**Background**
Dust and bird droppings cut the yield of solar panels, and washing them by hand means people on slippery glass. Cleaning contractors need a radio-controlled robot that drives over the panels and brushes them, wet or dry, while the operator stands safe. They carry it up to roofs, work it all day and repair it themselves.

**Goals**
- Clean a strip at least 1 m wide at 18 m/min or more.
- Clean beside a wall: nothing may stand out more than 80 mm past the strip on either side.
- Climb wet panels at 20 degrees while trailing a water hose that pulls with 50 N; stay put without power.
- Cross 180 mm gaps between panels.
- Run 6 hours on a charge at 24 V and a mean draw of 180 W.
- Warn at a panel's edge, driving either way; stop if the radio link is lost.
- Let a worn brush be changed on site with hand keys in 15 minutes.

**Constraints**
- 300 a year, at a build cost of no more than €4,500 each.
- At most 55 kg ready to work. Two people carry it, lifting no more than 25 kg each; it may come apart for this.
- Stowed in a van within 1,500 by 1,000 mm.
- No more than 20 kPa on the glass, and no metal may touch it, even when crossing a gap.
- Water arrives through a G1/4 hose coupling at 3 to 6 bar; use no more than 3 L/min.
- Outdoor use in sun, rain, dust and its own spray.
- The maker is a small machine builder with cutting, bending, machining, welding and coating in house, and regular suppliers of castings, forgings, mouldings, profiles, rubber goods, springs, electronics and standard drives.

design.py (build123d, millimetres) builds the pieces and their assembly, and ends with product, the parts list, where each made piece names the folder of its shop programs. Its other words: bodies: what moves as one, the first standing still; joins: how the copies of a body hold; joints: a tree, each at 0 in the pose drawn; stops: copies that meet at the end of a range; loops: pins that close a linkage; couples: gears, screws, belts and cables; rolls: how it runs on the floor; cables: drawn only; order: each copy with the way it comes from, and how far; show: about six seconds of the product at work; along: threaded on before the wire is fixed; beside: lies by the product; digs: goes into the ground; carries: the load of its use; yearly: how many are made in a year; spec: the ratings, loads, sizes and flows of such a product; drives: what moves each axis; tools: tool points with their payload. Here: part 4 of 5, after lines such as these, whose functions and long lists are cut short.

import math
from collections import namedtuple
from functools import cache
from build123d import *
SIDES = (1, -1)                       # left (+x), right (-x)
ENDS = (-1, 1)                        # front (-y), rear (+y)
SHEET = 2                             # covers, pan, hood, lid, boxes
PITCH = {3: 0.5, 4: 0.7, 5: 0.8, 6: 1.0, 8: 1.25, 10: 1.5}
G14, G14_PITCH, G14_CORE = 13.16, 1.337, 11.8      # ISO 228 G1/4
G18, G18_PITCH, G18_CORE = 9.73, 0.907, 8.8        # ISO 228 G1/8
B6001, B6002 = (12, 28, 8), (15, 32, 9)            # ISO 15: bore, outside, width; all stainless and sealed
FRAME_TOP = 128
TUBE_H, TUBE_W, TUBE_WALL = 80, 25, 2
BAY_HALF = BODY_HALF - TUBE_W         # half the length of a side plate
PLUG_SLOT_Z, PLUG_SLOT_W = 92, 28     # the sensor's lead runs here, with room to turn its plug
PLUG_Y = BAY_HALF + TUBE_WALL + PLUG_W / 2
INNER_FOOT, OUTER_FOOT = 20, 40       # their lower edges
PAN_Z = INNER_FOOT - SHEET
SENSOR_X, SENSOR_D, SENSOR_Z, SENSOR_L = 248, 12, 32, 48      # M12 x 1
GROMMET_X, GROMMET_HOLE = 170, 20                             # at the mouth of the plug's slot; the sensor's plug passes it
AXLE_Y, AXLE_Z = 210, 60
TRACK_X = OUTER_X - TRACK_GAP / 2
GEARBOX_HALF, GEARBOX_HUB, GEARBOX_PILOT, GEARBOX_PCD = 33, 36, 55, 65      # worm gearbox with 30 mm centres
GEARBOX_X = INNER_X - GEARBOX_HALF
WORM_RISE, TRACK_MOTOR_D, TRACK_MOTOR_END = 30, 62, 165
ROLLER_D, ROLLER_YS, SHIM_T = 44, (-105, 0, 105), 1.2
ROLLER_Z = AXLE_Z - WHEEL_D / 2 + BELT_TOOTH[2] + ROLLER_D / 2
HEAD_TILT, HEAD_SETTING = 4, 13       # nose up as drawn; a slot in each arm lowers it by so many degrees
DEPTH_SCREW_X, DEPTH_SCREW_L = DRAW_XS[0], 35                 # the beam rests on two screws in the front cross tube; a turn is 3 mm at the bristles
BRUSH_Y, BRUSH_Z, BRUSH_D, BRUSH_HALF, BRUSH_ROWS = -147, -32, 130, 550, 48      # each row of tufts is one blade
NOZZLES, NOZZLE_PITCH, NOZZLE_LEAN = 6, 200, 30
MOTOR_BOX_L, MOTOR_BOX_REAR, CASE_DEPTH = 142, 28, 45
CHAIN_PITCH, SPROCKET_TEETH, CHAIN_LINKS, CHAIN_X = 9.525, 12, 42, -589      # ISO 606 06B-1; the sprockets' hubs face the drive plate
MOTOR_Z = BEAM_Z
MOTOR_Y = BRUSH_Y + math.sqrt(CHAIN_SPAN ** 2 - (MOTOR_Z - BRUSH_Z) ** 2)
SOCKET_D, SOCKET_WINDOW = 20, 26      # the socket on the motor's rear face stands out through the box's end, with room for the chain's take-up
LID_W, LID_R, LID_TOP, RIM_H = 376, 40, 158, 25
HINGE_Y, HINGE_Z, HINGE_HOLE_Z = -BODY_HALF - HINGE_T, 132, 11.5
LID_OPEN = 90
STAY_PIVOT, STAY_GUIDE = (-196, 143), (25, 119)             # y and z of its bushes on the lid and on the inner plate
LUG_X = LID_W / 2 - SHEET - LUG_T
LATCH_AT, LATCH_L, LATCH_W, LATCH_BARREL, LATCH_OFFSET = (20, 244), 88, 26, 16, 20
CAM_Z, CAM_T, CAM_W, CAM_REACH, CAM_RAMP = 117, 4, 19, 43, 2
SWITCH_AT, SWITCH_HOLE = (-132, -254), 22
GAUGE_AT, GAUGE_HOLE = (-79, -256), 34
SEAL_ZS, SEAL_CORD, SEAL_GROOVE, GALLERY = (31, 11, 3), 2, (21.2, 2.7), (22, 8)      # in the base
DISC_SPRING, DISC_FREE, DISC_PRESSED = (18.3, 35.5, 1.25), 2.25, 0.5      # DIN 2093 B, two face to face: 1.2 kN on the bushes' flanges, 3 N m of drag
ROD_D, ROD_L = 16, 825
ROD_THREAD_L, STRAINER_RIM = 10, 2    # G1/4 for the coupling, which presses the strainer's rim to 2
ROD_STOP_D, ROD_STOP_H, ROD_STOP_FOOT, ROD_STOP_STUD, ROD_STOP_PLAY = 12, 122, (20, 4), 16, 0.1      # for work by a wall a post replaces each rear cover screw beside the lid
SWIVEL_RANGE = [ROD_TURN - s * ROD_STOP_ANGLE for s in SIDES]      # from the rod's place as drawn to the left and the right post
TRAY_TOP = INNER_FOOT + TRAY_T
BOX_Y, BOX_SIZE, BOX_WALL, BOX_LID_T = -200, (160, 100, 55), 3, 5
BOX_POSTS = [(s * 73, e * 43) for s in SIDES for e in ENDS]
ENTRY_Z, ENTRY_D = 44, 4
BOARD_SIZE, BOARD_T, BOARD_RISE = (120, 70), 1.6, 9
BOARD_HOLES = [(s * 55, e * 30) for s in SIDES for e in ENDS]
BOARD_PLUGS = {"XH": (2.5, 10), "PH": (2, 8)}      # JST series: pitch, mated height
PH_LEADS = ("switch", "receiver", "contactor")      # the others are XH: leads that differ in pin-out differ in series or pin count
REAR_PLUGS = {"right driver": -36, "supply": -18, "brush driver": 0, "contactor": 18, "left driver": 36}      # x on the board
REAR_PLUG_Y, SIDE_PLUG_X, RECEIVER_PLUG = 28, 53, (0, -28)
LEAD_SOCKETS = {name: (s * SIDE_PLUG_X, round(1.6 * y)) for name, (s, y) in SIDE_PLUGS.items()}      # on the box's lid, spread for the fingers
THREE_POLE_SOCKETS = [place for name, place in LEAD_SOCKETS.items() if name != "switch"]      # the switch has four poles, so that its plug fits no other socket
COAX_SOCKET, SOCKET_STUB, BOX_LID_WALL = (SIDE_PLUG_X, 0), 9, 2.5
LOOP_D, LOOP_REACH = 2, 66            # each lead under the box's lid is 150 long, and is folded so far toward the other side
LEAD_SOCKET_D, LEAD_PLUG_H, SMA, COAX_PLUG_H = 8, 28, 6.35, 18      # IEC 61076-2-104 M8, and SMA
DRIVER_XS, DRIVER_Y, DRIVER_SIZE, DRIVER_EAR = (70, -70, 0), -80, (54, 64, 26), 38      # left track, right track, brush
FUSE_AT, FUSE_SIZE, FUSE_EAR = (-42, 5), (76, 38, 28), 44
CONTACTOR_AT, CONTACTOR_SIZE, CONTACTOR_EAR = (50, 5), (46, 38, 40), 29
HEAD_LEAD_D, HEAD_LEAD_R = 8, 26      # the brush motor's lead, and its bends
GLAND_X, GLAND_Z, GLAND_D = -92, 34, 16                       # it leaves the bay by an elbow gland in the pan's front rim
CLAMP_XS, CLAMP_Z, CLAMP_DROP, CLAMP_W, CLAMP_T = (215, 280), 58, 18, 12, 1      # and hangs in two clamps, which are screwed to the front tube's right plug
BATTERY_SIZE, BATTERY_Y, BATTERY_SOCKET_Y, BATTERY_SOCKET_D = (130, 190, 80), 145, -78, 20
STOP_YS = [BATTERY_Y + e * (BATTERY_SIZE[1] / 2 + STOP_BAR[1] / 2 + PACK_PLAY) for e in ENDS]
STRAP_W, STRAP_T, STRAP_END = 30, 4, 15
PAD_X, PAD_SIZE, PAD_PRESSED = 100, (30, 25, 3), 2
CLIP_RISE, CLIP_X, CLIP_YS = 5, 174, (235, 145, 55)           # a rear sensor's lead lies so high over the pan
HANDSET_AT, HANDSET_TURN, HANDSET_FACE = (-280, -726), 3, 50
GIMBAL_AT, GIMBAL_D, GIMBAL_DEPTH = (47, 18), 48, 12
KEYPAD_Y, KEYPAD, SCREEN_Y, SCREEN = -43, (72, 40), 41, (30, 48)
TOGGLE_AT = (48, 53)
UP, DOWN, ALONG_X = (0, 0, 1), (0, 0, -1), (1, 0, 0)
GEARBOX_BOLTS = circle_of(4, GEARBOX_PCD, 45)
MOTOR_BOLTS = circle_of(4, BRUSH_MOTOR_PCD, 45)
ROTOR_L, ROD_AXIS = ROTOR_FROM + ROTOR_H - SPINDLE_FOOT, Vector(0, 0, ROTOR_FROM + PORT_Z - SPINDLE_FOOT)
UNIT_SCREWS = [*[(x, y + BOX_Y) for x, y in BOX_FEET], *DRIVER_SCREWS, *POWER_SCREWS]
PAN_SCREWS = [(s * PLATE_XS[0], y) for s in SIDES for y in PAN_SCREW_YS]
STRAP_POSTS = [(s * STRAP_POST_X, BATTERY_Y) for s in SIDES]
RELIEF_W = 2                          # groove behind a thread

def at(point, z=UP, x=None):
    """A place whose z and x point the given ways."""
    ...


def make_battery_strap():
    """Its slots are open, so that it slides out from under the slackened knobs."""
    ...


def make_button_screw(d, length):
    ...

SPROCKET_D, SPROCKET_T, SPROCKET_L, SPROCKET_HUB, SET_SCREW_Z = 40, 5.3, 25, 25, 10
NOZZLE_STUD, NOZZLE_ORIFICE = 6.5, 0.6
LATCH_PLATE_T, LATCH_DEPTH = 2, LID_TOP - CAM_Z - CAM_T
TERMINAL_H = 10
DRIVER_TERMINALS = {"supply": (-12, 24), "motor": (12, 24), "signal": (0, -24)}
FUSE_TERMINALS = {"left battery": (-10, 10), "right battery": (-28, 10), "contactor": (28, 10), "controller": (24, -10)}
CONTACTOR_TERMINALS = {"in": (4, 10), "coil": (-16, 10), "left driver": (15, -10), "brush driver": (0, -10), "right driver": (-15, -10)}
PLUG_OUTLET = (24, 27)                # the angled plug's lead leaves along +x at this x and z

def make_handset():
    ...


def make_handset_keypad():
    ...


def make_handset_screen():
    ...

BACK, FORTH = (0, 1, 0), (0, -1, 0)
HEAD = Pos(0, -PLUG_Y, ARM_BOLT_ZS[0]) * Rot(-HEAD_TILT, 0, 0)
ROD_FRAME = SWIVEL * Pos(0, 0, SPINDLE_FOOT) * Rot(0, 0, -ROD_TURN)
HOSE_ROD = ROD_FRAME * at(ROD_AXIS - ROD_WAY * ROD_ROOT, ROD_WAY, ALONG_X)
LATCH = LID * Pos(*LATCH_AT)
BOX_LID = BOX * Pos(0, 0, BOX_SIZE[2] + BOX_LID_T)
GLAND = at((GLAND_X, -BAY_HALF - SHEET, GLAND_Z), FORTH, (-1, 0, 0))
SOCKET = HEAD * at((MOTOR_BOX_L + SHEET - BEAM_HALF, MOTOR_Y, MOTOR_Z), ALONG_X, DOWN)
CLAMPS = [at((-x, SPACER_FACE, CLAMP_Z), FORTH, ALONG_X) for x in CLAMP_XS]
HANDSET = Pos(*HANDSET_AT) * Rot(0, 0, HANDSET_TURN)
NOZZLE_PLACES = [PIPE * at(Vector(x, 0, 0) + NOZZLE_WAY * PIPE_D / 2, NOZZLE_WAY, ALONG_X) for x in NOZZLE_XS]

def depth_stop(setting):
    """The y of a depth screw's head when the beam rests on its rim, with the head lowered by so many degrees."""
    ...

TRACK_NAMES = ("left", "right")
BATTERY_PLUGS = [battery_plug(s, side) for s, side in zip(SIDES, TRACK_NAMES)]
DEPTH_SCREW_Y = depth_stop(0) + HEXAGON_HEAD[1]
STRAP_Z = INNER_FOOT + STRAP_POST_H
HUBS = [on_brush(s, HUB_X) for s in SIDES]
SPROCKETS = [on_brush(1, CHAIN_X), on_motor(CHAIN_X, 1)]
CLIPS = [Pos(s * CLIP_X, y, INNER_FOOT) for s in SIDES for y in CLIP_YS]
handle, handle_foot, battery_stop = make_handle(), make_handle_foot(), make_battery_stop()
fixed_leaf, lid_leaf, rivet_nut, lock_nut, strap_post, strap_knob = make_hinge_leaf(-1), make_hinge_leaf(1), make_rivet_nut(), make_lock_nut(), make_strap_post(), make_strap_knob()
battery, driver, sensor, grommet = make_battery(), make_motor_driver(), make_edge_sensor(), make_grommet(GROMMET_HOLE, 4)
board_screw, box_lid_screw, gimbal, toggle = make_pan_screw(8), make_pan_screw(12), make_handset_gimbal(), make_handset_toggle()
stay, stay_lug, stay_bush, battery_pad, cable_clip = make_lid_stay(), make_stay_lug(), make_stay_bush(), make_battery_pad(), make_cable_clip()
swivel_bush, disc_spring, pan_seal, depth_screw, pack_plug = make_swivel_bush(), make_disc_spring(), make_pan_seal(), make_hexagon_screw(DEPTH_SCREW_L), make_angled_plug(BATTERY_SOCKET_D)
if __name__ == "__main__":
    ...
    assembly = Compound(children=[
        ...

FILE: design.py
        *[Pos(0, y, INNER_FOOT) * battery_stop for y in STOP_YS],  # Battery stop
        *[Pos(s * BATTERY_SIZE[0] / 2, BATTERY_Y, INNER_FOOT) * battery for s in SIDES],  # Battery
        *[p * pack_plug for p in BATTERY_PLUGS],  # Battery plug
        Pos(0, BATTERY_Y, STRAP_Z) * make_battery_strap(),  # Battery strap-1
        *[at((s * PAD_X, BATTERY_Y, STRAP_Z), DOWN) * battery_pad for s in SIDES],  # Battery pad
        *[p * cable_clip for p in CLIPS],  # Cable clip
        *[Pos(x, y, INNER_FOOT) * strap_post for x, y in STRAP_POSTS],  # Strap post
        *[at((x, y, PAN_Z), DOWN) * make_button_screw(6, 12) for x, y in STRAP_POSTS],  # Post screw
        *[Pos(x, y, STRAP_Z + STRAP_T) * strap_knob for x, y in STRAP_POSTS],  # Strap knob

        HANDSET * make_handset(),  # Handset-1
        *[HANDSET * Pos(s * GIMBAL_AT[0], GIMBAL_AT[1], HANDSET_FACE - GIMBAL_DEPTH) * gimbal for s in SIDES],  # Handset gimbal
        HANDSET * Pos(0, KEYPAD_Y, HANDSET_FACE - 4) * make_handset_keypad(),  # Handset keypad-1
        HANDSET * Pos(0, SCREEN_Y, HANDSET_FACE - 1) * make_handset_screen(),  # Handset screen-1
        *[HANDSET * p * toggle for s in SIDES for p in (at((s * 78.1, 42, 32), (s * 41, 3, 0)), Pos(s * TOGGLE_AT[0], TOGGLE_AT[1], HANDSET_FACE))],  # Handset toggle
    ])


# ================================================================ the product
def where(place, x=0, y=0, z=0):
    return [round(v, 3) for v in (place * Pos(x, y, z)).position]


def towards(place, x=0, y=0, z=0):
    return [round(a - b, 4) for a, b in zip((place * Pos(x, y, z)).position, place.position)]


def of(name, count=1, lot=0):
    """The names of count copies in a row: the first such lot, or a later one."""
    return [f"{name}-{lot * count + k + 1}" for k in range(count)]


def made(name, material, finish):
    return {name: {"folder": name.lower().replace(" ", "_"), "material": material, "finish": finish}}


def bought(name, what, finish, material, grams, *threads, **more):
    return {name: {"bought": what, "finish": finish, "material": material, "grams": grams, **({"threads": list(threads)} if threads else {}), **more}}


def standard(what, *names, finish="stainless steel"):
    return {name: {"bought": what, "finish": finish} for name in names}


def male(d, pitch, start, end):
    return {"male": True, "d": d, "pitch": pitch, "from": [0, 0, start], "to": [0, 0, end]}


def female(d, pitch, start, end, x=0, y=0):
    return {"male": False, "d": d, "pitch": pitch, "from": [x, y, start], "to": [x, y, end]}


GREY, BLACK, STEEL, ALU = "#727a85 paint", "#2c2d2f paint", "stainless steel", "aluminium"
A5052, A6061, A6063, S303, S304 = "aluminium 5052-H32", "aluminium 6061-T6", "aluminium 6063-T6", "stainless steel 303", "stainless steel 304"
TRACK_MOTOR = "DC motor with worm gear, 24 V 150 W, 3100 rpm, IP65, with thermal switch, 30 mm centres, 50:1, self-locking, 14 mm hollow shaft"
# The brush motor's frame gives 0.6 N m in free air, and is taken at 0.49 in its box: 0.49 x 8 x 0.9 = 3.5 N m at 8 A. Its 33 W of loss pass through gear and
# drive plate into beam and hood, about 80 K at the winding (class F).
BRUSH_MOTOR = "brushless DC motor 56 square x 92 with planetary gear, 24 V 150 W, 2950 rpm, IP65, with Hall sensors, thermal switch and M20 hybrid socket, 8:1, 12 mm keyed shaft"
FUSE_BLOCK = "sealed fuse block IP67 with minus bar and gasketed cover, 32 V: 2 x 30 A batteries, 30 A drives, 2 A controller"
RADIO = "2.4 GHz six-channel radio transmitter with its own cells and a spring-return switch"
HINGE, LATCH_UNIT = "butt hinge 50 x 38, die-cast zinc", "flush quarter-turn lever latch"
PIECES = {}
for names, material, finish in [
    (["Front cross tube", "Rear cross tube", "Head beam", "Spray pipe", "Left side channel", "Right side channel"], A6063, GREY),
    (["Inner plate", "End cap", "Head arm", "Bearing arm", "Bearing cap", "Drive plate", "Riser", "Pipe cap"], A6061, GREY),
    (["Track cover", "Floor pan", "Hood", "Hood end", "Motor box", "Motor box end", "Case face", "Case wrap"], A5052, GREY),
    (["Lid top", "Lid rim", "Stay lug"], A5052, BLACK),
    (["Backing plate", "Battery strap", "Lid stay"], A5052, ALU),
    (["Tube plug", "Beam plug", "Bearing housing", "Carrier plate", "Carrier sleeve", "Idler spacer", "Swivel base", "Electrics plate", "Battery stop", "Strap post", "Hose rod"], A6061, ALU),
    (["Brush hub"], A6061, "#3b3a3c paint"),
    (["Drive wheel", "Idler wheel", "Brush core"], A6063, ALU),
    (["Drive shaft", "Idler axle", "Carrier axle", "Carrier dowel", "Roller axle", "Idle stub shaft", "Driven stub shaft", "Swivel head", "Handle foot", "Stay bush", "Rod stop"], S303, STEEL),
    (["Handle", "Tensioner"], S304, STEEL),
    (["Road roller"], "acetal (POM)", "white plastic"),
    (["Pan skid"], "acetal (POM)", "black plastic"),
    (["Lid gasket"], "foam", "black rubber"),
    (["Controller board"], "FR4", "green plastic"),
]:
    for name in names:
        PIECES |= made(name, material, finish)
PIECES["Hose rod"]["threads"] = [male(G14, G14_PITCH, ROD_L, ROD_L - ROD_THREAD_L + RELIEF_W)]
PIECES["Rod stop"]["threads"] = [male(5, PITCH[5], 0, ROD_STOP_STUD - SHEET)]

for entry in [
    standard("ISO4762 M4x8", "Unit screw"), standard("ISO4762 M4x10", "Case screw"), standard("ISO4762 M5x12", "Swivel screw"),
    standard("ISO4762 M5x16", "Head arm screw"), standard("ISO4762 M5x35", "Frame screw"), standard("ISO4762 M5x40", "Corner screw"), standard("ISO4762 M5x50", "Draw screw"),
    standard("ISO4762 M6x20", "Gearbox screw", "Housing screw"), standard("ISO4762 M6x25", "Head bolt", "Arm bolt"), standard("ISO4762 M8x20", "Carrier screw"),
    standard("ISO7380 M4x8", "Floor screw"), standard("ISO7380 M4x10", "Cam screw"), standard("ISO7380 M4x12", "Pan screw"), standard("ISO7380 M4x16", "Skid screw"),
    standard("ISO7380 M10x16", "Spindle screw"), standard("ISO7380 M6x12", "Post screw", "Roller screw"), standard("ISO7380 M5x12", "Beam plug screw", "Stay pivot screw"),
    standard("ISO7380 M5x16", "Cover screw", "Handle screw", "Rod screw", "Clamp screw"), standard("ISO7380 M5x20", "Stay guide screw"), standard("ISO4017 M5x20", "Brush motor screw"), standard("ISO7089 M5", "Brush motor washer"),
    standard("ISO7380 M6x16", "Shaft screw", "Slide screw"), standard("ISO7380 M8x25", "Idler screw"),
    standard("ISO10642 M3x10", "Bearing cap screw", finish="blackened steel"), standard("ISO10642 M4x12", "Hinge screw", finish="blackened steel"), standard("ISO10642 M6x20", "Cap screw", finish="blackened steel"),
    standard("ISO7045 M3x8", "Board screw"), standard("ISO7045 M3x12", "Box lid screw"), standard("ISO4026 M4x5", "Set screw"), standard("ISO4026 M4x6", "Hub screw"), standard("ISO2338 5x24", "Drive dog"),
    standard("ISO7089 M6", "Housing washer", "Head washer", "Arm washer"), standard("ISO10511 M4", "Hinge nut"),
    standard("ISO4017 M5x35", "Depth screw"), standard("ORING 18x2", "Swivel seal", finish="black rubber"),
    standard("BEARING 6002", "Drive bearing inner", "Idler bearing inner"), standard("BEARING 6002", "Drive bearing outer", "Idler bearing outer", finish="blackened steel"),
    standard("BEARING 6001", "Roller bearing inner", "Brush bearing inner"), standard("BEARING 6001", "Roller bearing outer", "Brush bearing outer", finish="blackened steel"),
    bought("Shaft washer", "washer DIN 7349 M6", STEEL, S304, 4.5), bought("Slide washer", "washer DIN 9021 M6", STEEL, S304, 3),
    bought("Rod washer", "washer DIN 9021 M5", STEEL, S304, 1.5), bought("Cam washer", "washer DIN 9021 M4", STEEL, S304, 1),
    bought("Carrier washer", "washer DIN 7349 M8", STEEL, S304, 9), bought("Spindle washer", "washer DIN 7349 M10", STEEL, S304, 13),
    bought("Thrust washer", "support washer DIN 988 18 x 25 x 1.5", STEEL, S304, 2.8), bought("Drive spacer", "support washer DIN 988 15 x 21 x 1.5", STEEL, S304, 2),
    bought("Disc spring", f"disc spring DIN 2093 B 35.5 x 18.3 x 1.25, free height {DISC_FREE}", STEEL, "stainless spring steel 301", 7),
    bought("Swivel bush", "flanged polymer plain bush ISO 3547 18 x 20 x 9", "#3d3f42 plastic", "PA6-GF30", 1.2),
    bought("Roller shim", "support washer DIN 988 12 x 18 x 1.2", STEEL, S304, 1.3),
    bought("Drive key", "parallel key DIN 6885 A 5 x 5 x 40", STEEL, S304, 8), bought("Sprocket key", "parallel key DIN 6885 A 4 x 4 x 14", STEEL, S304, 2),
    bought("Rivet nut", "rivet nut M4, small countersunk head", STEEL, S304, 1, female(4, 0.7, 0, -9)),
    bought("Stay spacer", "spacer ring 5.3 x 15 x 5", STEEL, S303, 6), bought("Frame spacer", "spacer ring 5.3 x 9 x 5", STEEL, S303, 1.6),
    bought("Strap knob", "star knob DIN 6336 32 with stainless stud M6 x 16", "black plastic", "PA6-GF30", 14, male(6, 1, 0, -16)),
    bought("Case post", "round standoff M4 x 45, male and female", STEEL, S303, 13, male(4, 0.7, 0, -8), female(4, 0.7, CASE_DEPTH, CASE_DEPTH - 10)),
    bought("Sensor grommet", "slit rubber grommet 4 x 20", "black rubber", "rubber EPDM", 2),
    bought("Pan seal", "self-adhesive closed-cell foam strip 6 x 3, 396 long", "black rubber", "foam", 1),
    bought("Nose buffer", "self-adhesive polyurethane buffer strip 10 x 3, 30 long", "black rubber", "TPU", 1),
    bought("Track", "timing belt T10-1160 x 90 with guide rib and ribbed rubber tread", "#b8323a rubber", "rubber", 1150),
    bought("Track gearmotor", TRACK_MOTOR, "#3a3f46 paint", "aluminium A380", 2200, *[female(6, 1, s * GEARBOX_HALF, s * (GEARBOX_HALF - 14), x, y) for s in SIDES for x, y in GEARBOX_BOLTS]),
    bought("Track gearmotor output", TRACK_MOTOR, "steel", "steel C45", 180),
    bought("Brush gearmotor", BRUSH_MOTOR, "#3a3f46 paint", "steel C45", 1750, *[female(5, 0.8, 0, 12, x, y) for x, y in MOTOR_BOLTS]),
    bought("Brush gearmotor shaft", BRUSH_MOTOR, "steel", "steel C45", 50),
    bought("Sprocket", "stainless sprocket 06B-1, 12 teeth, 12 mm bore with keyway", STEEL, S304, 85,
           {"male": False, "d": 4, "pitch": 0.7, "from": [0, SPROCKET_HUB / 2, SET_SCREW_Z], "to": [0, B6001[0] / 2, SET_SCREW_Z]}),
    bought("Chain", "stainless roller chain 06B-1, 42 links with connecting link", STEEL, S304, 165),
    bought("Bristle sleeve", "roller brush sleeve 130 x 1100, PBT bristles on a PP tube with two drive slots at each end", "#1e1f21 plastic", "PP", 1500),
    bought("Nozzle", "flat fan nozzle G1/8, 0.3 L/min at 3 bar", "brass", "brass C360", 12, male(G18, G18_PITCH, 0, -NOZZLE_STUD)),
    bought("Elbow stud", "push-in elbow G1/4 for 12 mm tube", "nickel", "brass C360", 18, male(G14, G14_PITCH, 0, -9)),
    bought("Elbow", "push-in elbow G1/4 for 12 mm tube", "black plastic", "acetal (POM)", 14),
    bought("Outlet", "push-in fitting G1/4 for 12 mm tube", "nickel", "brass C360", 30, male(G14, G14_PITCH, 0, -9)),
    bought("Outlet collet", "push-in fitting G1/4 for 12 mm tube", "black plastic", "acetal (POM)", 1),
    bought("Hose coupling", "quick hose coupling G1/4", "brass", "brass C360", 120, female(G14, G14_PITCH, 0, 12)),
    bought("Hose strainer", "filter washer for G1/4 with a stainless thimble, 0.15 mm mesh", "black rubber", "rubber EPDM", 1),
    bought("Hinge fixed leaf", HINGE, "black paint", "zinc", 30), bought("Hinge lid leaf", HINGE, "black paint", "zinc", 27),
    bought("Latch body", LATCH_UNIT, "chrome", "zinc", 55, male(LATCH_BARREL, 1, 0, -20)),
    bought("Latch lever", LATCH_UNIT, "chrome", "zinc", 40, female(4, 0.7, 0.2 - LATCH_DEPTH - CAM_T, 12 - LATCH_DEPTH - CAM_T)),
    bought("Latch cam", "latch cam 43 x 19 x 4, 7 mm square", STEEL, S304, 24),
    bought("Latch nut", "panel nut M16 x 1", "nickel", "brass C360", 6, female(LATCH_BARREL, 1, 0, 4)),
    bought("Main switch", "square lit latching push switch 22 mm, 24 V 5 A, IP67", STEEL, S304, 40, male(SWITCH_HOLE, 1, 0, -16)),
    bought("Switch button", "square lit latching push switch 22 mm, 24 V 5 A, IP67", "#ead9d6 plastic", "PC", 2),
    bought("Switch nut", "panel nut M22 x 1", "nickel", "brass C360", 5, female(SWITCH_HOLE, 1, 0, 3)),
    bought("Charge gauge", "round charge gauge with red warning lamp, 24 V 0.5 W, IP67", "chrome", "ABS", 25, male(GAUGE_HOLE, 1.5, 0, -16)),
    bought("Gauge glass", "round charge gauge with red warning lamp, 24 V 0.5 W, IP67", "#4a4d55 plastic", "PC", 1),
    bought("Gauge nut", "panel nut M34 x 1.5", "black plastic", "PA6", 2, female(GAUGE_HOLE, 1.5, 0, 4)),
    bought("Antenna base", "right-angle 2.4 GHz antenna on an SMA bulkhead", "brass", "brass C360", 10, male(SMA, 0.706, 0, -10)),
    bought("Antenna whip", "right-angle 2.4 GHz antenna on an SMA bulkhead", "black plastic", "ABS", 3),
    bought("Antenna nut", "panel nut 1/4-36", "brass", "brass C360", 0.6, female(SMA, 0.706, 0, 2)),
    bought("Battery", "lithium battery pack 24 V 26 Ah, 6 cells in series, IP67, with protection board and thermistor, 40 A, charge limited to 10 A for parallel use", "#24456e plastic", "ABS", 3600,
           {**male(BATTERY_SOCKET_D, 1, 0, 0), "from": [0, BATTERY_SOCKET_Y, BATTERY_SIZE[2] + 2], "to": [0, BATTERY_SOCKET_Y, BATTERY_SIZE[2] + 10]}),
    bought("Battery plug", "two-pole keyed angled plug M20, 24 V 40 A, IP67", "black plastic", "PA6", 35, female(BATTERY_SOCKET_D, 1, 3, 10)),
    bought("Battery pad", "self-adhesive foam pad 30 x 25 x 3", "black rubber", "foam", 0.5), bought("Cable clip", "self-adhesive cable clip for leads to 6 mm", "black plastic", "PA6", 1),
    bought("Motor driver", "potted driver for a brushed or brushless DC motor, 24 V 20 A, Hall inputs, opto-isolated PWM, direction and fault lines, with current limit and overload trip", "black paint", A6063, 150),
    bought("Fuse block", FUSE_BLOCK, "black plastic", "PA6-GF30", 110), bought("Fuse cover", FUSE_BLOCK, "clear", "PC", 4),
    bought("Contactor", "sealed two-pole DC contactor 60 A, coil 24 V 2 W, IP67", "#55585c plastic", "PA6-GF30", 130),
    bought("Control box", "flanged junction box IP65 160 x 100 x 60 with membrane entries", "#c9cbc8 plastic", "ABS", 140,
           *[female(3, 0.5, BOX_SIZE[2], BOX_SIZE[2] - 9, x, y) for x, y in BOX_POSTS], *[female(3, 0.5, BOARD_RISE, BOARD_RISE - 7.5, x, y) for x, y in BOARD_HOLES]),
    bought("Control box lid", "clear lid for junction box 160 x 100", "clear", "PC", 55),
    bought("Lead socket", "three-pole keyed panel socket M8, IP67", "nickel", "brass C360", 6, male(LEAD_SOCKET_D, 1, 0, -SOCKET_STUB), male(LEAD_SOCKET_D, 1, 2.5, SOCKET_STUB)),
    bought("Lead nut", "panel nut M8 x 1, thin", "nickel", "brass C360", 1, female(LEAD_SOCKET_D, 1, 0, 2.5)),
    bought("Lead plug", "three-pole keyed moulded plug M8, IP67", "black plastic", "PA6", 6, female(LEAD_SOCKET_D, 1, 3, SOCKET_STUB)),
    bought("Four-pole socket", "four-pole keyed panel socket M8, IP67", "nickel", "brass C360", 6, male(LEAD_SOCKET_D, 1, 0, -SOCKET_STUB), male(LEAD_SOCKET_D, 1, 2.5, SOCKET_STUB)),
    bought("Four-pole plug", "four-pole keyed moulded plug M8, IP67", "black plastic", "PA6", 6, female(LEAD_SOCKET_D, 1, 3, SOCKET_STUB)),
    bought("Coax socket", "SMA bulkhead socket, IP67", "brass", "brass C360", 4, male(SMA, 0.706, 0, -SOCKET_STUB), male(SMA, 0.706, 2.5, SOCKET_STUB)),
    bought("Coax nut", "panel nut 1/4-36", "brass", "brass C360", 0.6, female(SMA, 0.706, 0, 2)),
    bought("Coax plug", "SMA plug, IP67", "brass", "brass C360", 3, female(SMA, 0.706, 3, SOCKET_STUB)),
    bought("Receiver", "2.4 GHz receiver, 5 V 0.2 W, serial output at 115200 baud, not inverted", "black plastic", "ABS", 10),
    bought("Edge sensor", "ultrasonic sensor M12 x 1, 24 V 0.5 W, 20 to 150 mm, IP67", "nickel", "brass C360", 28, male(SENSOR_D, 1, FRAME_TOP - TUBE_H - SENSOR_Z, SENSOR_L - 5)),
    bought("Head socket", BRUSH_MOTOR, "nickel", "brass C360", 25, male(SOCKET_D, 1, 2, 10)),
    bought("Head plug", "keyed angled hybrid plug M20, three power and six signal poles, 24 V 20 A, IP67", "black plastic", "PA6", 40, female(SOCKET_D, 1, 3, 10)),
    bought("Lead gland", "elbow cable gland M16 for 5 to 10 mm, IP68", "black plastic", "PA6", 14, male(GLAND_D, 1.5, 0, -9)),
    bought("Gland nut", "panel nut M16 x 1.5, thin", "nickel", "brass C360", 3, female(GLAND_D, 1.5, 0, 3)),
    bought("Lead clamp", "rubber-lined P-clamp DIN 3016, 8 x 12", STEEL, S304, 5),
    bought("Handset", RADIO, "#ecebe8 plastic", "ABS", 400), bought("Handset gimbal", RADIO, "#26272a plastic", "ABS", 20),
    bought("Handset keypad", RADIO, "#5f7785 plastic", "ABS", 5), bought("Handset screen", RADIO, "#5f7785 plastic", "PC", 2), bought("Handset toggle", RADIO, "chrome", "brass C360", 2),
]:
    PIECES |= entry

ROLLERS = len(SIDES) * len(ROLLER_YS)
FLOOR_CLIPS = of("Cable clip", len(CLIPS))
BODIES = {"frame": []}
for k, side in enumerate(TRACK_NAMES):
    BODIES[f"{side} drive"] = [*[n for name in ("Track gearmotor output", "Drive shaft", "Shaft washer", "Shaft screw", "Drive wheel", "Drive spacer", "Drive bearing inner") for n in of(name, 1, k)], *of("Drive key", 2, k)]
    BODIES[f"{side} idler"] = of("Idler wheel", 1, k) + of("Idler bearing outer", 2, k)
for k in range(ROLLERS):
    BODIES[f"roller {k + 1}"] = of("Road roller", 1, k) + of("Roller bearing outer", 2, k)
BODIES["brush"] = ["Brush core-1", "Bristle sleeve-1", "Idle stub shaft-1", "Driven stub shaft-1", "Sprocket key-1", "Sprocket-1", "Set screw-1", *of("Brush hub", 2), *of("Drive dog", 4), *of("Hub screw", 2), *of("Brush bearing inner", 2)]
BODIES["head"] = [
    *[f"{name}-1" for name in ("Head beam", "Hood", "Spray pipe", "Riser", "Elbow stud", "Elbow", "Motor box", "Motor box end", "Head socket", "Head plug", "Bearing arm", "Bearing cap", "Drive plate", "Brush gearmotor", "Chain", "Case wrap", "Case face")],
    *[copy for name in ("Hood end", "Pipe cap", "Beam plug", "Slide washer", "Slide screw", "Beam plug screw", "Head arm", "Bearing cap screw", "Brush bearing outer", "Nose buffer") for copy in of(name, 2)],
    *[copy for name in ("Head arm screw", "Arm washer", "Arm bolt", "Brush motor washer", "Brush motor screw", "Case post", "Case screw") for copy in of(name, 4)],
    *of("Nozzle", NOZZLES)]
BODIES["brush motor"] = ["Brush gearmotor shaft-1", "Sprocket-2", "Set screw-2"]
BODIES["lid"] = [*[f"{name}-1" for name in ("Lid top", "Latch body", "Latch nut", "Main switch", "Switch button", "Switch nut", "Charge gauge", "Gauge glass", "Gauge nut", "Antenna base", "Antenna whip", "Antenna nut",
                                            "Backing plate", "Swivel base", "Outlet", "Outlet collet")], *of("Swivel bush", 2), *of("Swivel seal", len(SEAL_ZS)),
                 *of("Lid rim", 2), *of("Hinge lid leaf", 2), *of("Hinge screw", 4, 1), *of("Hinge nut", 4), *of("Swivel screw", 4), *of("Stay lug", 2), *of("Stay bush", 2), *of("Stay pivot screw", 2)]
BODIES |= {f"{side} stay": of("Lid stay", 1, k) for k, side in enumerate(TRACK_NAMES)}
BODIES["latch"] = ["Latch lever-1", "Latch cam-1", "Cam washer-1", "Cam screw-1"]
BODIES["hose arm"] = [*[f"{name}-1" for name in ("Swivel head", "Thrust washer", "Spindle washer", "Spindle screw", "Rod washer", "Rod screw", "Hose rod", "Hose strainer", "Hose coupling")], *of("Disc spring", 2)]
BODIES |= {f"{side} depth screw": of("Depth screw", 1, k) for k, side in enumerate(TRACK_NAMES)}
HANDSET_COPIES = ["Handset-1", "Handset keypad-1", "Handset screen-1", *of("Handset gimbal", 2), *of("Handset toggle", 4)]


def hinge(name, moves, point, axis=ALONG_X, on="frame", **more):
    return {"name": name, "type": "hinge", "on": on, "moves": moves, "at": list(point), "axis": list(axis), **more}


def depth_screws(setting):
    """How far both screws are turned in to let the head down by so many degrees."""
    return {f"{side} depth screw": math.ceil(360 * (depth_stop(setting) - depth_stop(0)) / PITCH[5]) for side in TRACK_NAMES}


DEPTH_SCREW_END = round(360 * (-BAY_HALF - TUBE_WALL - DEPTH_SCREW_Y - DEPTH_SCREW_L) / PITCH[5])      # its tip meets the tube's inner wall

# Three settings are made with a key and then bolted tight, and are left out of the joints: each idler slides 26 mm,
# the brush motor 3 mm and the left beam plug 12 mm, which sets the brush's end play
JOINTS = [
    *[hinge(f"{side} track", f"{side} drive", (s * TRACK_X, -AXLE_Y, AXLE_Z)) for s, side in zip(SIDES, TRACK_NAMES)],
    *[hinge(f"{side} idler", f"{side} idler", (s * TRACK_X, AXLE_Y, AXLE_Z)) for s, side in zip(SIDES, TRACK_NAMES)],
    *[hinge(f"roller {k + 1}", f"roller {k + 1}", point) for k, point in enumerate((s * TRACK_X, y, ROLLER_Z) for s in SIDES for y in ROLLER_YS)],
    # The head rests on the depth screws and is then clamped by its four bolts: the bristles meet the glass at 6 degrees, and are pressed 17 mm at the end.
    *[hinge(f"{side} depth screw", f"{side} depth screw", (s * DEPTH_SCREW_X, -PLUG_Y, AXLE_Z), BACK, type="screw", pitch=PITCH[5], range=[0, DEPTH_SCREW_END]) for s, side in zip(SIDES, TRACK_NAMES)],
    hinge("head", "head", where(HEAD), range=[0, HEAD_SETTING], after=depth_screws(HEAD_SETTING), holds_by=["Head washer-2", "Head arm-1"]),
    hinge("brush", "brush", where(HEAD, 0, BRUSH_Y, BRUSH_Z), on="head"),
    hinge("brush motor", "brush motor", where(HEAD, CHAIN_X, MOTOR_Y, MOTOR_Z), on="head"),
    hinge("lid", "lid", (0, HINGE_Y, HINGE_Z), range=[0, LID_OPEN], after={"latch": 90}, holds_by="hand"),
    hinge("latch", "latch", where(LATCH), UP, "lid", range=[0, 90], holds_by=["Latch body-1", "Latch lever-1"]),
    *[hinge(f"{side} stay", f"{side} stay", (s * LUG_X, *STAY_PIVOT), on="lid") for s, side in zip(SIDES, TRACK_NAMES)],
    # The disc springs' drag holds the rod's 2.3 N m when the lid is open; 4 N at the coupling turn it.
    hinge("swivel", "hose arm", where(ROD_FRAME, z=ROD_AXIS.Z), UP, "lid", range=SWIVEL_RANGE, holds_by=["Swivel bush-2", "Thrust washer-1"]),
]

# The welds are TIG: stitches along the hood, its ends and the boxes, tight seams all round the lid's rim, the riser's saddle and the pipe's caps, whose seams are dressed flush.
# Screws get medium threadlocker, except the knobs, the rod's stops, the head bolts and those in plastic; the depth screws have a locking patch. Threads that carry water get anaerobic
# sealant, which also parts brass from aluminium; the swivel's flange and the pan's sides are bedded on silicone. Of these only the rod's root is listed
# Gasket and foam strips keep the spray out of the bay; what gets in leaves by the pan's four drains. Each electric unit in it is potted, or sealed to IP65 or better.
JOINS = [
    *[[a, b, "weld"] for a, b in [("Hood-1", "Head beam-1"), ("Spray pipe-1", "Hood-1"), ("Riser-1", "Spray pipe-1"), ("Motor box-1", "Head beam-1"), ("Motor box end-1", "Motor box-1"), ("Case wrap-1", "Case face-1"), ("Lid rim-2", "Lid rim-1")]],
    *[[a, b, "weld"] for end, cap in zip(of("Hood end", 2), of("Pipe cap", 2)) for a, b in ((cap, "Spray pipe-1"), (end, "Hood-1"), (end, cap))],
    *[[piece, "Lid top-1", "weld"] for piece in of("Lid rim", 2) + of("Stay lug", 2)],
    *[[lug, rim, "weld"] for lug, rim in zip(of("Stay lug", 2), of("Lid rim", 2))],
    *[[key, shaft, "press"] for k, shaft in enumerate(of("Drive shaft", 2)) for key in of("Drive key", 2, k) + of("Drive bearing inner", 1, k)],
    *[[ring, wheel, "press"] for k, wheel in enumerate(of("Idler wheel", 2)) for ring in of("Idler bearing outer", 2, k)],
    *[[ring, roller, "press"] for k, roller in enumerate(of("Road roller", ROLLERS)) for ring in of("Roller bearing outer", 2, k)],
    *[[bush, "Swivel base-1", "press"] for bush in of("Swivel bush", 2)],
    *[[shaft, other, "press"] for k, shaft in enumerate(("Idle stub shaft-1", "Driven stub shaft-1")) for other in ["Brush core-1", *of("Brush bearing inner", 1, k)]],
    ["Elbow-1", "Elbow stud-1", "press"],      # one bought fitting, whose body is snapped over its stud and swivels stiffly on a seal
    *[[dog, hub, "press"] for k, hub in enumerate(of("Brush hub", 2)) for dog in of("Drive dog", 2, k)], ["Sprocket key-1", "Driven stub shaft-1", "press"],
    *[[nut, "Front cross tube-1", "crimp"] for nut in of("Rivet nut", 4)],
    *[[strip, seat, "glue"] for strip, seat in zip(of("Pan seal", 2) + of("Nose buffer", 2), ("Front cross tube-1", "Rear cross tube-1", "Bearing arm-1", "Drive plate-1"))],
    *[["Lid gasket-1", seat, "glue"] for seat in ("Front cross tube-1", "Rear cross tube-1", *of("Inner plate", 2))],
    ["Hose rod-1", "Swivel head-1", "glue"],      # retaining compound, which also seals the socket
    ["Backing plate-1", "Lid top-1", "glue"], ["Receiver-1", "Control box-1", "glue"], ["Fuse cover-1", "Fuse block-1", "snap"], *[[pad, "Battery strap-1", "glue"] for pad in of("Battery pad", 2)],
    *[[clip, "Floor pan-1", "glue"] for clip in FLOOR_CLIPS],
]


def put(copies, way=None, travel=40):
    copies = [copies] if isinstance(copies, str) else list(copies)
    return {"put": copies, "from": list(way), "travel": travel} if way else {"put": copies}


def group(name, *steps):
    return {"group": name, "steps": list(steps)}


def bearing(kind, k):
    return [f"{kind} bearing inner-{k + 1}", f"{kind} bearing outer-{k + 1}"]


def track_unit(k):
    out, back = (SIDES[k], 0, 0), (-SIDES[k], 0, 0)
    one = lambda name: of(name, 1, k)
    inner, outer = (lambda name: of(name, 1, 2 * k)), (lambda name: of(name, 1, 2 * k + 1))
    side, rollers = TRACK_NAMES[k], range(k * len(ROLLER_YS), (k + 1) * len(ROLLER_YS))
    return [
        *[group(f"roller {r + 1}", put(of("Road roller", 1, r)), put(bearing("Roller", 2 * r), back, 12), put(bearing("Roller", 2 * r + 1), out, 12), put(of("Roller axle", 1, r), out, 90),
                put(of("Roller shim", 1, 2 * r), back, 10), put(of("Roller shim", 1, 2 * r + 1), out, 10)) for r in rollers],
        group(f"{side} carrier", put(inner("Carrier plate")), put(one("Carrier axle") + one("Carrier dowel"), out, 30), *[put(f"@roller {r + 1}", out, 20) for r in rollers], put(of("Roller screw", 3, 2 * k), back, 20),
              put(outer("Carrier plate"), out, 30), put(of("Roller screw", 3, 2 * k + 1), out, 20), put(inner("Carrier sleeve"), back, 20), put(outer("Carrier sleeve"), out, 20)),
        group(f"{side} idler", put(one("Idler wheel")), put(bearing("Idler", 2 * k), back, 15), put(one("Idler axle"), out, 115), put(bearing("Idler", 2 * k + 1), out, 30),
              put(inner("Idler spacer"), back, 20), put(outer("Idler spacer"), out, 20)),
        group(f"{side} shaft", put(one("Drive shaft")), put(of("Drive key", 2, k), BACK, 10)),
        group(f"{side} channel", put(f"{side.capitalize()} side channel-1"), put(one("Bearing housing"), back, 10), put(of("Housing washer", 2, k), out, 10), put(of("Housing screw", 2, k), out, 30)),
        group(f"{side} track unit", put(one("Inner plate")), put(one("Track gearmotor") + one("Track gearmotor output"), back, 20), put(of("Gearbox screw", 4, k), out, 25),
              put(f"@{side} shaft", out, 90), put(one("Shaft washer"), back, 10), put(one("Shaft screw"), back, 20), put(one("Drive wheel"), out, 110), put(one("Drive spacer"), out, 25),
              put(bearing("Drive", k), out, 25), put(f"@{side} carrier", out, 30), put(inner("Carrier washer"), back, 10), put(inner("Carrier screw"), back, 30),
              put(f"@{side} idler", out, 30), put(inner("Tensioner"), back, 10), put(inner("Idler screw"), back, 30),
              {"put": one("Track"), "in_place": "wound"},      # it is endless, and is laid on from the side with the idler pushed to the front of its slot
              put(f"@{side} channel", out, 25),      # the drive bearing and the carrier's axle and dowel locate it before the frame screws go in
              put(outer("Carrier washer") + outer("Tensioner"), out, 10), put(outer("Carrier screw") + outer("Idler screw"), out, 30)),
    ]


def cross_tube(k, name):
    return group(name.lower(), put(f"{name}-1"), *[put(of("Tube plug", 1, 2 * k + i), (s, 0, 0), 170) for i, s in enumerate(SIDES)], put(of("Edge sensor", 2, k), DOWN, 40),
                 put(of("Sensor grommet", 2, k), (0, -ENDS[k], 0), 10), put(of("Pan seal", 1, k), DOWN, 10), *([put(of("Rivet nut", 4), FORTH, 15), put(of("Depth screw", 2), FORTH, 20)] if k == 0 else []))


LEFT, RIGHT = ALONG_X, (-1, 0, 0)
HEAD_UP, HEAD_DOWN, HEAD_FORTH, HEAD_BACK = [towards(HEAD, *way) for way in (UP, DOWN, FORTH, BACK)]
ON_LID = [copy for body in ("lid", "latch", "hose arm") for copy in BODIES[body] if not copy.startswith(("Hose", "Rod"))]
ORDER = [
    # A mandrel through both bores holds the riser while it is tacked. The spray bar is welded, tapped and tried at 9 bar on its own, before the hood goes on.
    group("spray bar", put("Spray pipe-1"), put("Riser-1", HEAD_UP, 10), put("Pipe cap-1", LEFT, 10), put("Pipe cap-2", RIGHT, 10)),
    group("head shell", put("@spray bar"), put("Hood-1", HEAD_UP, 80), put("Hood end-1", LEFT, 10), put("Hood end-2", RIGHT, 10),
          put("Head beam-1", HEAD_BACK, 20), put("Motor box-1", HEAD_BACK, 20), put("Motor box end-1", LEFT, 10)),
    group("drive case", put("Case face-1"), put("Case wrap-1", LEFT, 10)),
    group("lid shell", put("Lid top-1"), put("Lid rim-1", DOWN, 10), put("Lid rim-2", DOWN, 10), put(of("Stay lug", 2), DOWN, 30)),
    *track_unit(0), *track_unit(1), cross_tube(0, "Front cross tube"), cross_tube(1, "Rear cross tube"),
    group("box lid", put("Control box lid-1"), put([*of("Lead socket", len(THREE_POLE_SOCKETS)), "Four-pole socket-1", "Coax socket-1"], UP, 15), put([*of("Lead nut", len(LEAD_SOCKETS)), "Coax nut-1"], DOWN, 15)),
    # The five leads that stay on this plate are wired on the bench: their crimped contacts pass the membranes and then click into their housings.
    # The lid is held 100 above the box while its seven leads are plugged in; they fold as it goes down, and let it stand on its edge beside the open box.
    group("electrics", put("Electrics plate-1"), put(["Control box-1", "Fuse block-1", "Contactor-1", *of("Motor driver", 3)], UP, 20), put("Fuse cover-1", UP, 15), put(of("Unit screw", len(UNIT_SCREWS)), UP, 70),
          put("Controller board-1", UP, 60), put(of("Board screw", 4), UP, 60), put("Receiver-1", UP, 40), put("@box lid", UP, 100), put(of("Box lid screw", 4), UP, 15)),
    group("strap", put("Battery strap-1"), put(of("Battery pad", 2), DOWN, 10)),
    group("floor", put("Floor pan-1"), put(of("Pan skid", 2), FORTH, 40), put(of("Skid screw", 4), BACK, 20), put(FLOOR_CLIPS, UP, 10), put("Lead gland-1", FORTH, 20), put("Gland nut-1", BACK, 15),
          put("@electrics", UP, 40), put(of("Battery stop", 2), UP, 20), put(of("Floor screw", 8), DOWN, 15), put(of("Strap post", 2), UP, 30), put(of("Post screw", 2), DOWN, 15),
          put("Battery-1", UP, 90), put("Battery-2", UP, 100), put("@strap", UP, 20), put(of("Strap knob", 2), UP, 20), put(of("Battery plug", 2), UP, 30)),
    *[group(f"{side} hub", put(of("Brush hub", 1, k)), put(of("Drive dog", 2, k), (-SIDES[k], 0, 0), 10)) for k, side in enumerate(TRACK_NAMES)],
    # To change the sleeve the head is stood on its chain case, so that the roller is upright and bends no bearing. The left arm (two bolts) and hub (one set screw)
    # come off, and the sleeve lifts off over the bearing and the stub's collar; the new one is turned until it drops onto the dogs.
    group("brush", put("Brush core-1"), put("Idle stub shaft-1", LEFT, 45), put("Driven stub shaft-1", RIGHT, 45), put(bearing("Brush", 0), LEFT, 35), put(bearing("Brush", 1), RIGHT, 45),
          put("@right hub", RIGHT, 80), put("Bristle sleeve-1", LEFT, 1150), put("@left hub", LEFT, 70),
          *[put(screw, towards(hub, x=1), 15) for screw, hub in zip(of("Hub screw", 2), HUBS)]),
    group("bearing arm", put("Bearing arm-1"), put("Bearing cap-1", LEFT, 10), put(of("Bearing cap screw", 2), LEFT, 15), put("Nose buffer-1", HEAD_DOWN, 15)),
    group("drive plate", put("Drive plate-1"), put(["Brush gearmotor-1", "Brush gearmotor shaft-1", "Head socket-1"], LEFT, 45), put(of("Brush motor washer", 4), RIGHT, 10), put(of("Brush motor screw", 4), RIGHT, 25),
          put("Nose buffer-2", HEAD_DOWN, 15)),
    group("head", put("@head shell"), put(of("Head arm", 2), HEAD_BACK, 20), put(of("Head arm screw", 4), HEAD_FORTH, 45),
          put("Beam plug-1", LEFT, 150), put("Beam plug-2", RIGHT, 150), put(of("Slide washer", 2), HEAD_UP, 10), put(of("Slide screw", 2) + of("Beam plug screw", 2), HEAD_UP, 20),
          put("@brush", HEAD_DOWN, 160), put("@bearing arm", LEFT, 35), put(of("Arm washer", 2), LEFT, 10), put(of("Arm bolt", 2), LEFT, 30), put("@drive plate", RIGHT, 160), put(of("Arm washer", 2, 1), RIGHT, 10), put(of("Arm bolt", 2, 1), RIGHT, 30),
          put("Sprocket key-1", towards(SPROCKETS[0], x=1), 10), put(of("Sprocket", 2), RIGHT, 30), put(of("Set screw", 2), towards(SPROCKETS[0], y=1), 12), {"put": ["Chain-1"], "in_place": "wound"},      # closed with its connecting link
          put(of("Case post", 4), RIGHT, 15), put("@drive case", RIGHT, 50), put(of("Case screw", 4), RIGHT, 15),
          put(of("Nozzle", NOZZLES), towards(NOZZLE_PLACES[0], z=1), 10), put(["Elbow stud-1", "Elbow-1"], HEAD_UP, 15)),
    group("swivel", put("Swivel base-1"), put("Swivel seal-1", UP, 20), put("Swivel seal-3", DOWN, 20), put("Swivel seal-2", DOWN, 30), put("Swivel bush-1", UP, 12), put("Swivel bush-2", DOWN, 12), put("Swivel head-1", UP, 65),
          *[put(copy, DOWN, 20) for copy in ("Thrust washer-1", *of("Disc spring", 2), "Spindle washer-1", "Spindle screw-1")], put(["Outlet-1", "Outlet collet-1"], FORTH, 15)),
    group("lid", put("@lid shell"), put("Backing plate-1", DOWN, 30), put("@swivel", UP, 35), put(of("Swivel screw", 4), DOWN, 20),
          put(["Main switch-1", "Switch button-1"], UP, 30), put(["Charge gauge-1", "Gauge glass-1"], UP, 30), put(["Antenna base-1", "Antenna whip-1"], UP, 15), put(["Latch body-1", "Latch lever-1"], UP, 45),
          put(["Switch nut-1", "Gauge nut-1", "Antenna nut-1", "Latch nut-1"], DOWN, 45),
          *[put(of("Hinge fixed leaf", 1, k) + of("Hinge lid leaf", 1, k), FORTH, 10) for k in (0, 1)], put(of("Hinge screw", 4, 1), FORTH, 15), put(of("Hinge nut", 4), BACK, 10),
          put("Latch cam-1", DOWN, 10), put("Cam washer-1", DOWN, 10), put("Cam screw-1", DOWN, 15),
          put(of("Lid stay", 2), DOWN, 40), *[put(of(name, 1, k), way, 20) for name in ("Stay bush", "Stay pivot screw") for k, way in enumerate((RIGHT, LEFT))]),
    put("@left track unit"), put("@front cross tube", FORTH, 20), put(of("Frame spacer", 2), FORTH, 10), put(of("Frame screw", 2) + of("Corner screw", 2), FORTH, 45),
    put("@right track unit", BACK, 20), put(of("Frame spacer", 2, 1), FORTH, 10), put(of("Frame screw", 2, 1) + of("Corner screw", 2, 1), FORTH, 45),
    put("@rear cross tube", BACK, 20), put(of("Frame screw", 4, 1) + of("Frame screw", 4, 2), BACK, 40),
    *[{"put": of("Draw screw", 1, 2 * k + i), "path": [[0, -55, 0], way]} for k, s in enumerate(SIDES) for i, way in enumerate(([0, 0, 90], [s * 40, 0, 0]))],
    put("End cap-1", LEFT, 10), put("End cap-2", RIGHT, 10), put(of("Cap screw", 2), LEFT, 25), put(of("Cap screw", 2, 1), RIGHT, 25),
    put(of("Track cover", 2), UP, 10), put(of("Cover screw", 6), UP, 20), put(of("Handle foot", 4), UP, 10), put(of("Handle", 2), UP, 10),
    *[{"put": of("Handle screw", 2, k), "path": [[0, 0, -20], [s * 30, 0, 0]]} for k, s in enumerate(SIDES)],
    put("Lid gasket-1", UP, 10), {"put": ["@lid"], "path": [[0, -12, 0], [0, 0, 70]]}, put(of("Hinge screw", 4), FORTH, 15),
    put(of("Stay spacer", 2), DOWN, 120),
    *[{"put": copy, "path": [[-s * 30, 0, 0], [0, 0, -120]]} for k, s in enumerate(SIDES) for copy in (of("Stay bush", 1, 2 + k), of("Stay guide screw", 1, k))],
    put("@floor", DOWN, 125), put(of("Pan screw", len(PAN_SCREWS)), DOWN, 15),
    put(of("Frame spacer", 2, 2), FORTH, 10), put(of("Lead clamp", 2), FORTH, 15), put(of("Clamp screw", 2), FORTH, 20),
    {**put([*of("Lead plug", len(THREE_POLE_SOCKETS)), "Four-pole plug-1", "Coax plug-1"], UP, 60), "aside": {copy: [0, 0, 200] for copy in ON_LID}},
    put("@head", FORTH, 60), put(of("Head washer", 2), LEFT, 10), put(of("Head washer", 2, 1), RIGHT, 10), put(of("Head bolt", 2), LEFT, 30), put(of("Head bolt", 2, 1), RIGHT, 30),
    put("Head plug-1", LEFT, 15),      # last on and first off: it stands in the gap between motor box and head arm, 74 wide and open above and behind
    put("Hose rod-1", towards(HOSE_ROD, z=1), 35), put("Rod washer-1", UP, 10), put("Rod screw-1", UP, 25),
    put("Hose strainer-1", towards(HOSE_ROD, z=1), 35), put("Hose coupling-1", towards(HOSE_ROD, z=1), 15), put(of("Rod stop", 2), UP, 20), put(HANDSET_COPIES, UP, 20),
]


BEND = 3.6                            # a lead's radius, in diameters


def lead(body, corners, radius):
    """Points and directions of a cable that runs straight from corner to corner and bends round each."""
    corners = [Vector(c) for c in corners]
    ways = [(b - a).normalized() for a, b in zip(corners, corners[1:])]
    points = [(corners[0], ways[0])]
    for corner, before, after in zip(corners[1:], ways, ways[1:]):
        reach = radius * math.tan(math.radians(before.get_angle(after)) / 2)
        points += [(corner - before * reach, before), (corner + after * reach, after)]
    points.append((corners[-1], ways[-1]))
    return [[body, [round(v, 2) for v in p], [round(v, 3) for v in way]] for k, (p, way) in enumerate(points) if k == 0 or (p - points[k - 1][0]).length > 1]


def cable(d, corners, finish="black rubber", on_lid=(), on_head=(), radius=None):
    parts = (("lid", on_lid), ("frame", corners), ("head", on_head))
    return {"d": d, "finish": finish, "through": [point for body, part in parts if part for point in lead(body, part, radius or BEND * d)]}


def arch(d, start, end, height, finish="black rubber"):
    return cable(d, [start, (*start[:2], height), (*end[:2], height), end], finish)


def terminal(unit, place, height):
    """The top of a terminal on a unit of that height."""
    return (unit[0] + place[0], unit[1] + place[1], TRAY_TOP + height + TERMINAL_H)


def on_driver(k, name):
    return terminal((DRIVER_XS[k], DRIVER_Y), DRIVER_TERMINALS[name], DRIVER_SIZE[2])


def on_fuses(name):
    return terminal(FUSE_AT, FUSE_TERMINALS[name], FUSE_SIZE[2])


def on_contactor(name):
    return terminal(CONTACTOR_AT, CONTACTOR_TERMINALS[name], CONTACTOR_SIZE[2])


ENTRY_LEVEL = TRAY_TOP + ENTRY_Z
OVER_BOX, LOOP_LEVEL = where(BOX_LID, z=LEAD_PLUG_H + 12)[2], 104
FOLD_LEVELS = [where(BOX_LID, z=-SOCKET_STUB - k * (BEND * LOOP_D + 0.1))[2] for k in (1, 3)]
MOTOR_LEVEL, MOTOR_GLAND_Y = AXLE_Z + WORM_RISE, TRACK_MOTOR_END + 8 - AXLE_Y


def plug_series(name):
    return "PH" if name in PH_LEADS else "XH"


def plug_top(name):
    return TRAY_TOP + BOARD_RISE + BOARD_T + BOARD_PLUGS[plug_series(name)][1]


def out_of_rear(name):
    x, y = REAR_PLUGS[name], BOX_Y + REAR_PLUG_Y
    return [(x, y, plug_top(name)), (x, y, ENTRY_LEVEL), (x, y + 34, ENTRY_LEVEL)]

def into_socket(place, height, corners):
    """A lead that rises from its last corner, runs over the control box and drops into its plug."""
    top = where(BOX_LID, *place, height)
    return [*corners, (*corners[-1][:2], OVER_BOX), (*top[:2], OVER_BOX), top]


def into_box(name, corners):
    return into_socket(LEAD_SOCKETS[name], LEAD_PLUG_H, corners)


def socket_y(name):
    return BOX_Y + LEAD_SOCKETS[name][1]


def service_loop(place, turn_y, tail):
    """From a socket under the box's lid toward the other side, round, and back underneath to the tail's places."""
    x, y, z = where(BOX_LID, *place, -SOCKET_STUB)
    turn = (x - math.copysign(LOOP_REACH, x), BOX_Y + turn_y)
    return [(x, y, z), (x, y, FOLD_LEVELS[0]), *[(*turn, level) for level in FOLD_LEVELS], *tail]


def from_front(top):
    """The last two corners of a lead that enters a terminal's front."""
    return [(top[0], top[1] - 18, top[2] - TERMINAL_H / 2), (top[0], top[1] - 6, top[2] - TERMINAL_H / 2)]


def out_of_tube(s, e):
    return [(s * SENSOR_X, e * PLUG_Y, SENSOR_Z + SENSOR_L), (s * SENSOR_X, e * PLUG_Y, PLUG_SLOT_Z), (s * GROMMET_X, e * PLUG_Y, PLUG_SLOT_Z)]


# Rails. A lead is drawn as one round line for all its cores. The power leads are flat twin cable, 2 x 6 mm2 (6 thick) and 2 x 2.5 mm2 (5 thick);
# the head's lead is round, 3 x 1.5 mm2 for the phases and 6 x 0.14 mm2 for Hall sensors and thermal switch
#   24 V packs: two 26 Ah packs, each with its plug and a 30 A fuse, in parallel on the fuse block; they are charged off the robot and fitted as a pair.
#     Their boards let no more than 10 A pass from a full pack into an empty one.
#   24 V drives: fuse block (30 A, slow), contactor, three 20 A drivers; each motor takes 8 A at its rating. Each driver limits at the motor's 16 A peak,
#     and trips after 2 s above 10 A; each motor has a thermal switch in its winding.
#   24 V control: fuse block (2 A), board J1, main switch on J2, then converter, contactor coil (0.1 A), gauge and four edge sensors.
#   5 V, 0.5 A: the board's converter, for microcontroller, receiver and buzzer.
# Left and right track motors hang on drivers 1 and 2, the brushless brush motor on driver 3, which also feeds its Hall sensors, through the head's plug.
# Each driver has a lead from the board for PWM, direction and fault; these end in its opto-couplers, so that no motor current returns through the board.
# Plugs on the board: supply XH 2-pin, sensors and gauge XH 3-pin (24 V, ground, signal), drivers XH 4-pin; contactor PH 2-pin, receiver PH 3-pin, switch PH 4-pin.
# The edge sensors have an input each: at an edge the controller stops the tracks, unless the handset's spring-return switch is held.
# The main switch, a lost radio link, a tripped driver or an empty pack drops the contactor, which cuts all drives; the worm gears then hold the robot.
RED, SIGNAL = "#b3261e rubber", "#8a8d91 rubber"
LID_LEAD_Z = LID_TOP - 20
FLOOR_LEVEL, COAX_LEVEL = INNER_FOOT + CLIP_RISE, sum(FOLD_LEVELS) / 2
GLAND_Y, IN_CLAMPS = where(GLAND, z=HEAD_LEAD_R)[1], where(CLAMPS[0], 0, -CLAMP_DROP, CLAMP_T / 2)[1:]
UNDER_ARM = (-303, GLAND_Z)           # from the last clamp the head's lead hangs free, under the head arm and up into its plug
COIL = on_contactor("coil")
CABLES = [
    *[cable(6, [start, (*end[:2], start[2]), end], RED) for start, end in ((where(plug, PLUG_OUTLET[0], 0, PLUG_OUTLET[1]), on_fuses(f"{side} battery")) for plug, side in zip(BATTERY_PLUGS, TRACK_NAMES))],
    arch(6, on_fuses("contactor"), on_contactor("in"), 100, RED),
    *[arch(5, on_contactor(f"{name} driver"), on_driver(k, "supply"), height, RED) for k, (name, height) in enumerate((("left", 98), ("right", 116), ("brush", 106)))],
    *[cable(5, [on_driver(k, "motor"), (*on_driver(k, "motor")[:2], MOTOR_LEVEL), (s * 105, -14, MOTOR_LEVEL), (s * GEARBOX_X, -14, MOTOR_LEVEL), (s * GEARBOX_X, MOTOR_GLAND_Y, MOTOR_LEVEL)]) for k, s in enumerate(SIDES)],
    cable(HEAD_LEAD_D, [on_driver(2, "motor"), (*on_driver(2, "motor")[:2], 92), (12, -131, 92), (GLAND_X, -131, 92), (GLAND_X, -131, GLAND_Z), (GLAND_X, GLAND_Y, GLAND_Z), (-160, GLAND_Y, GLAND_Z),
                        (-195, *IN_CLAMPS), (-292, *IN_CLAMPS), (-322, *UNDER_ARM), (-352, *UNDER_ARM)],
          on_head=[where(SOCKET, PLUG_OUTLET[0] + e, 0, PLUG_OUTLET[1]) for e in (1.5, 0)], radius=HEAD_LEAD_R),
    *[cable(3, out_of_rear(f"{name} driver") + from_front(on_driver(k, "signal")), SIGNAL) for k, name in enumerate(("left", "right", "brush"))],
    cable(3, [*out_of_rear("supply"), (-35, -118, 74), (-35, -42, 74), *from_front(on_fuses("controller"))], RED),
    cable(3, [*out_of_rear("contactor"), (35, -118, 74), (35, -42, 74), (14, -22, COIL[2] - 5), (14, COIL[1], COIL[2] - 5), (COIL[0] - 6, COIL[1], COIL[2] - 5)], SIGNAL),
    *[cable(3, into_box(f"{side} front sensor", [*out_of_tube(s, -1), (s * GROMMET_X, -262, PLUG_SLOT_Z), (s * 100, -262, PLUG_SLOT_Z)]), SIGNAL) for s, side in zip(SIDES, TRACK_NAMES)],
    *[cable(3, into_box(f"{side} rear sensor", [*out_of_tube(s, 1), (s * GROMMET_X, 260, PLUG_SLOT_Z), (s * 145, 260, PLUG_SLOT_Z), (s * 145, 260, FLOOR_LEVEL), (s * CLIP_X, 260, FLOOR_LEVEL), (s * CLIP_X, 30, FLOOR_LEVEL),
                                                (s * 110, -30, FLOOR_LEVEL), (s * 110, socket_y(f"{side} rear sensor"), FLOOR_LEVEL)]), SIGNAL) for s, side in zip(SIDES, TRACK_NAMES)],
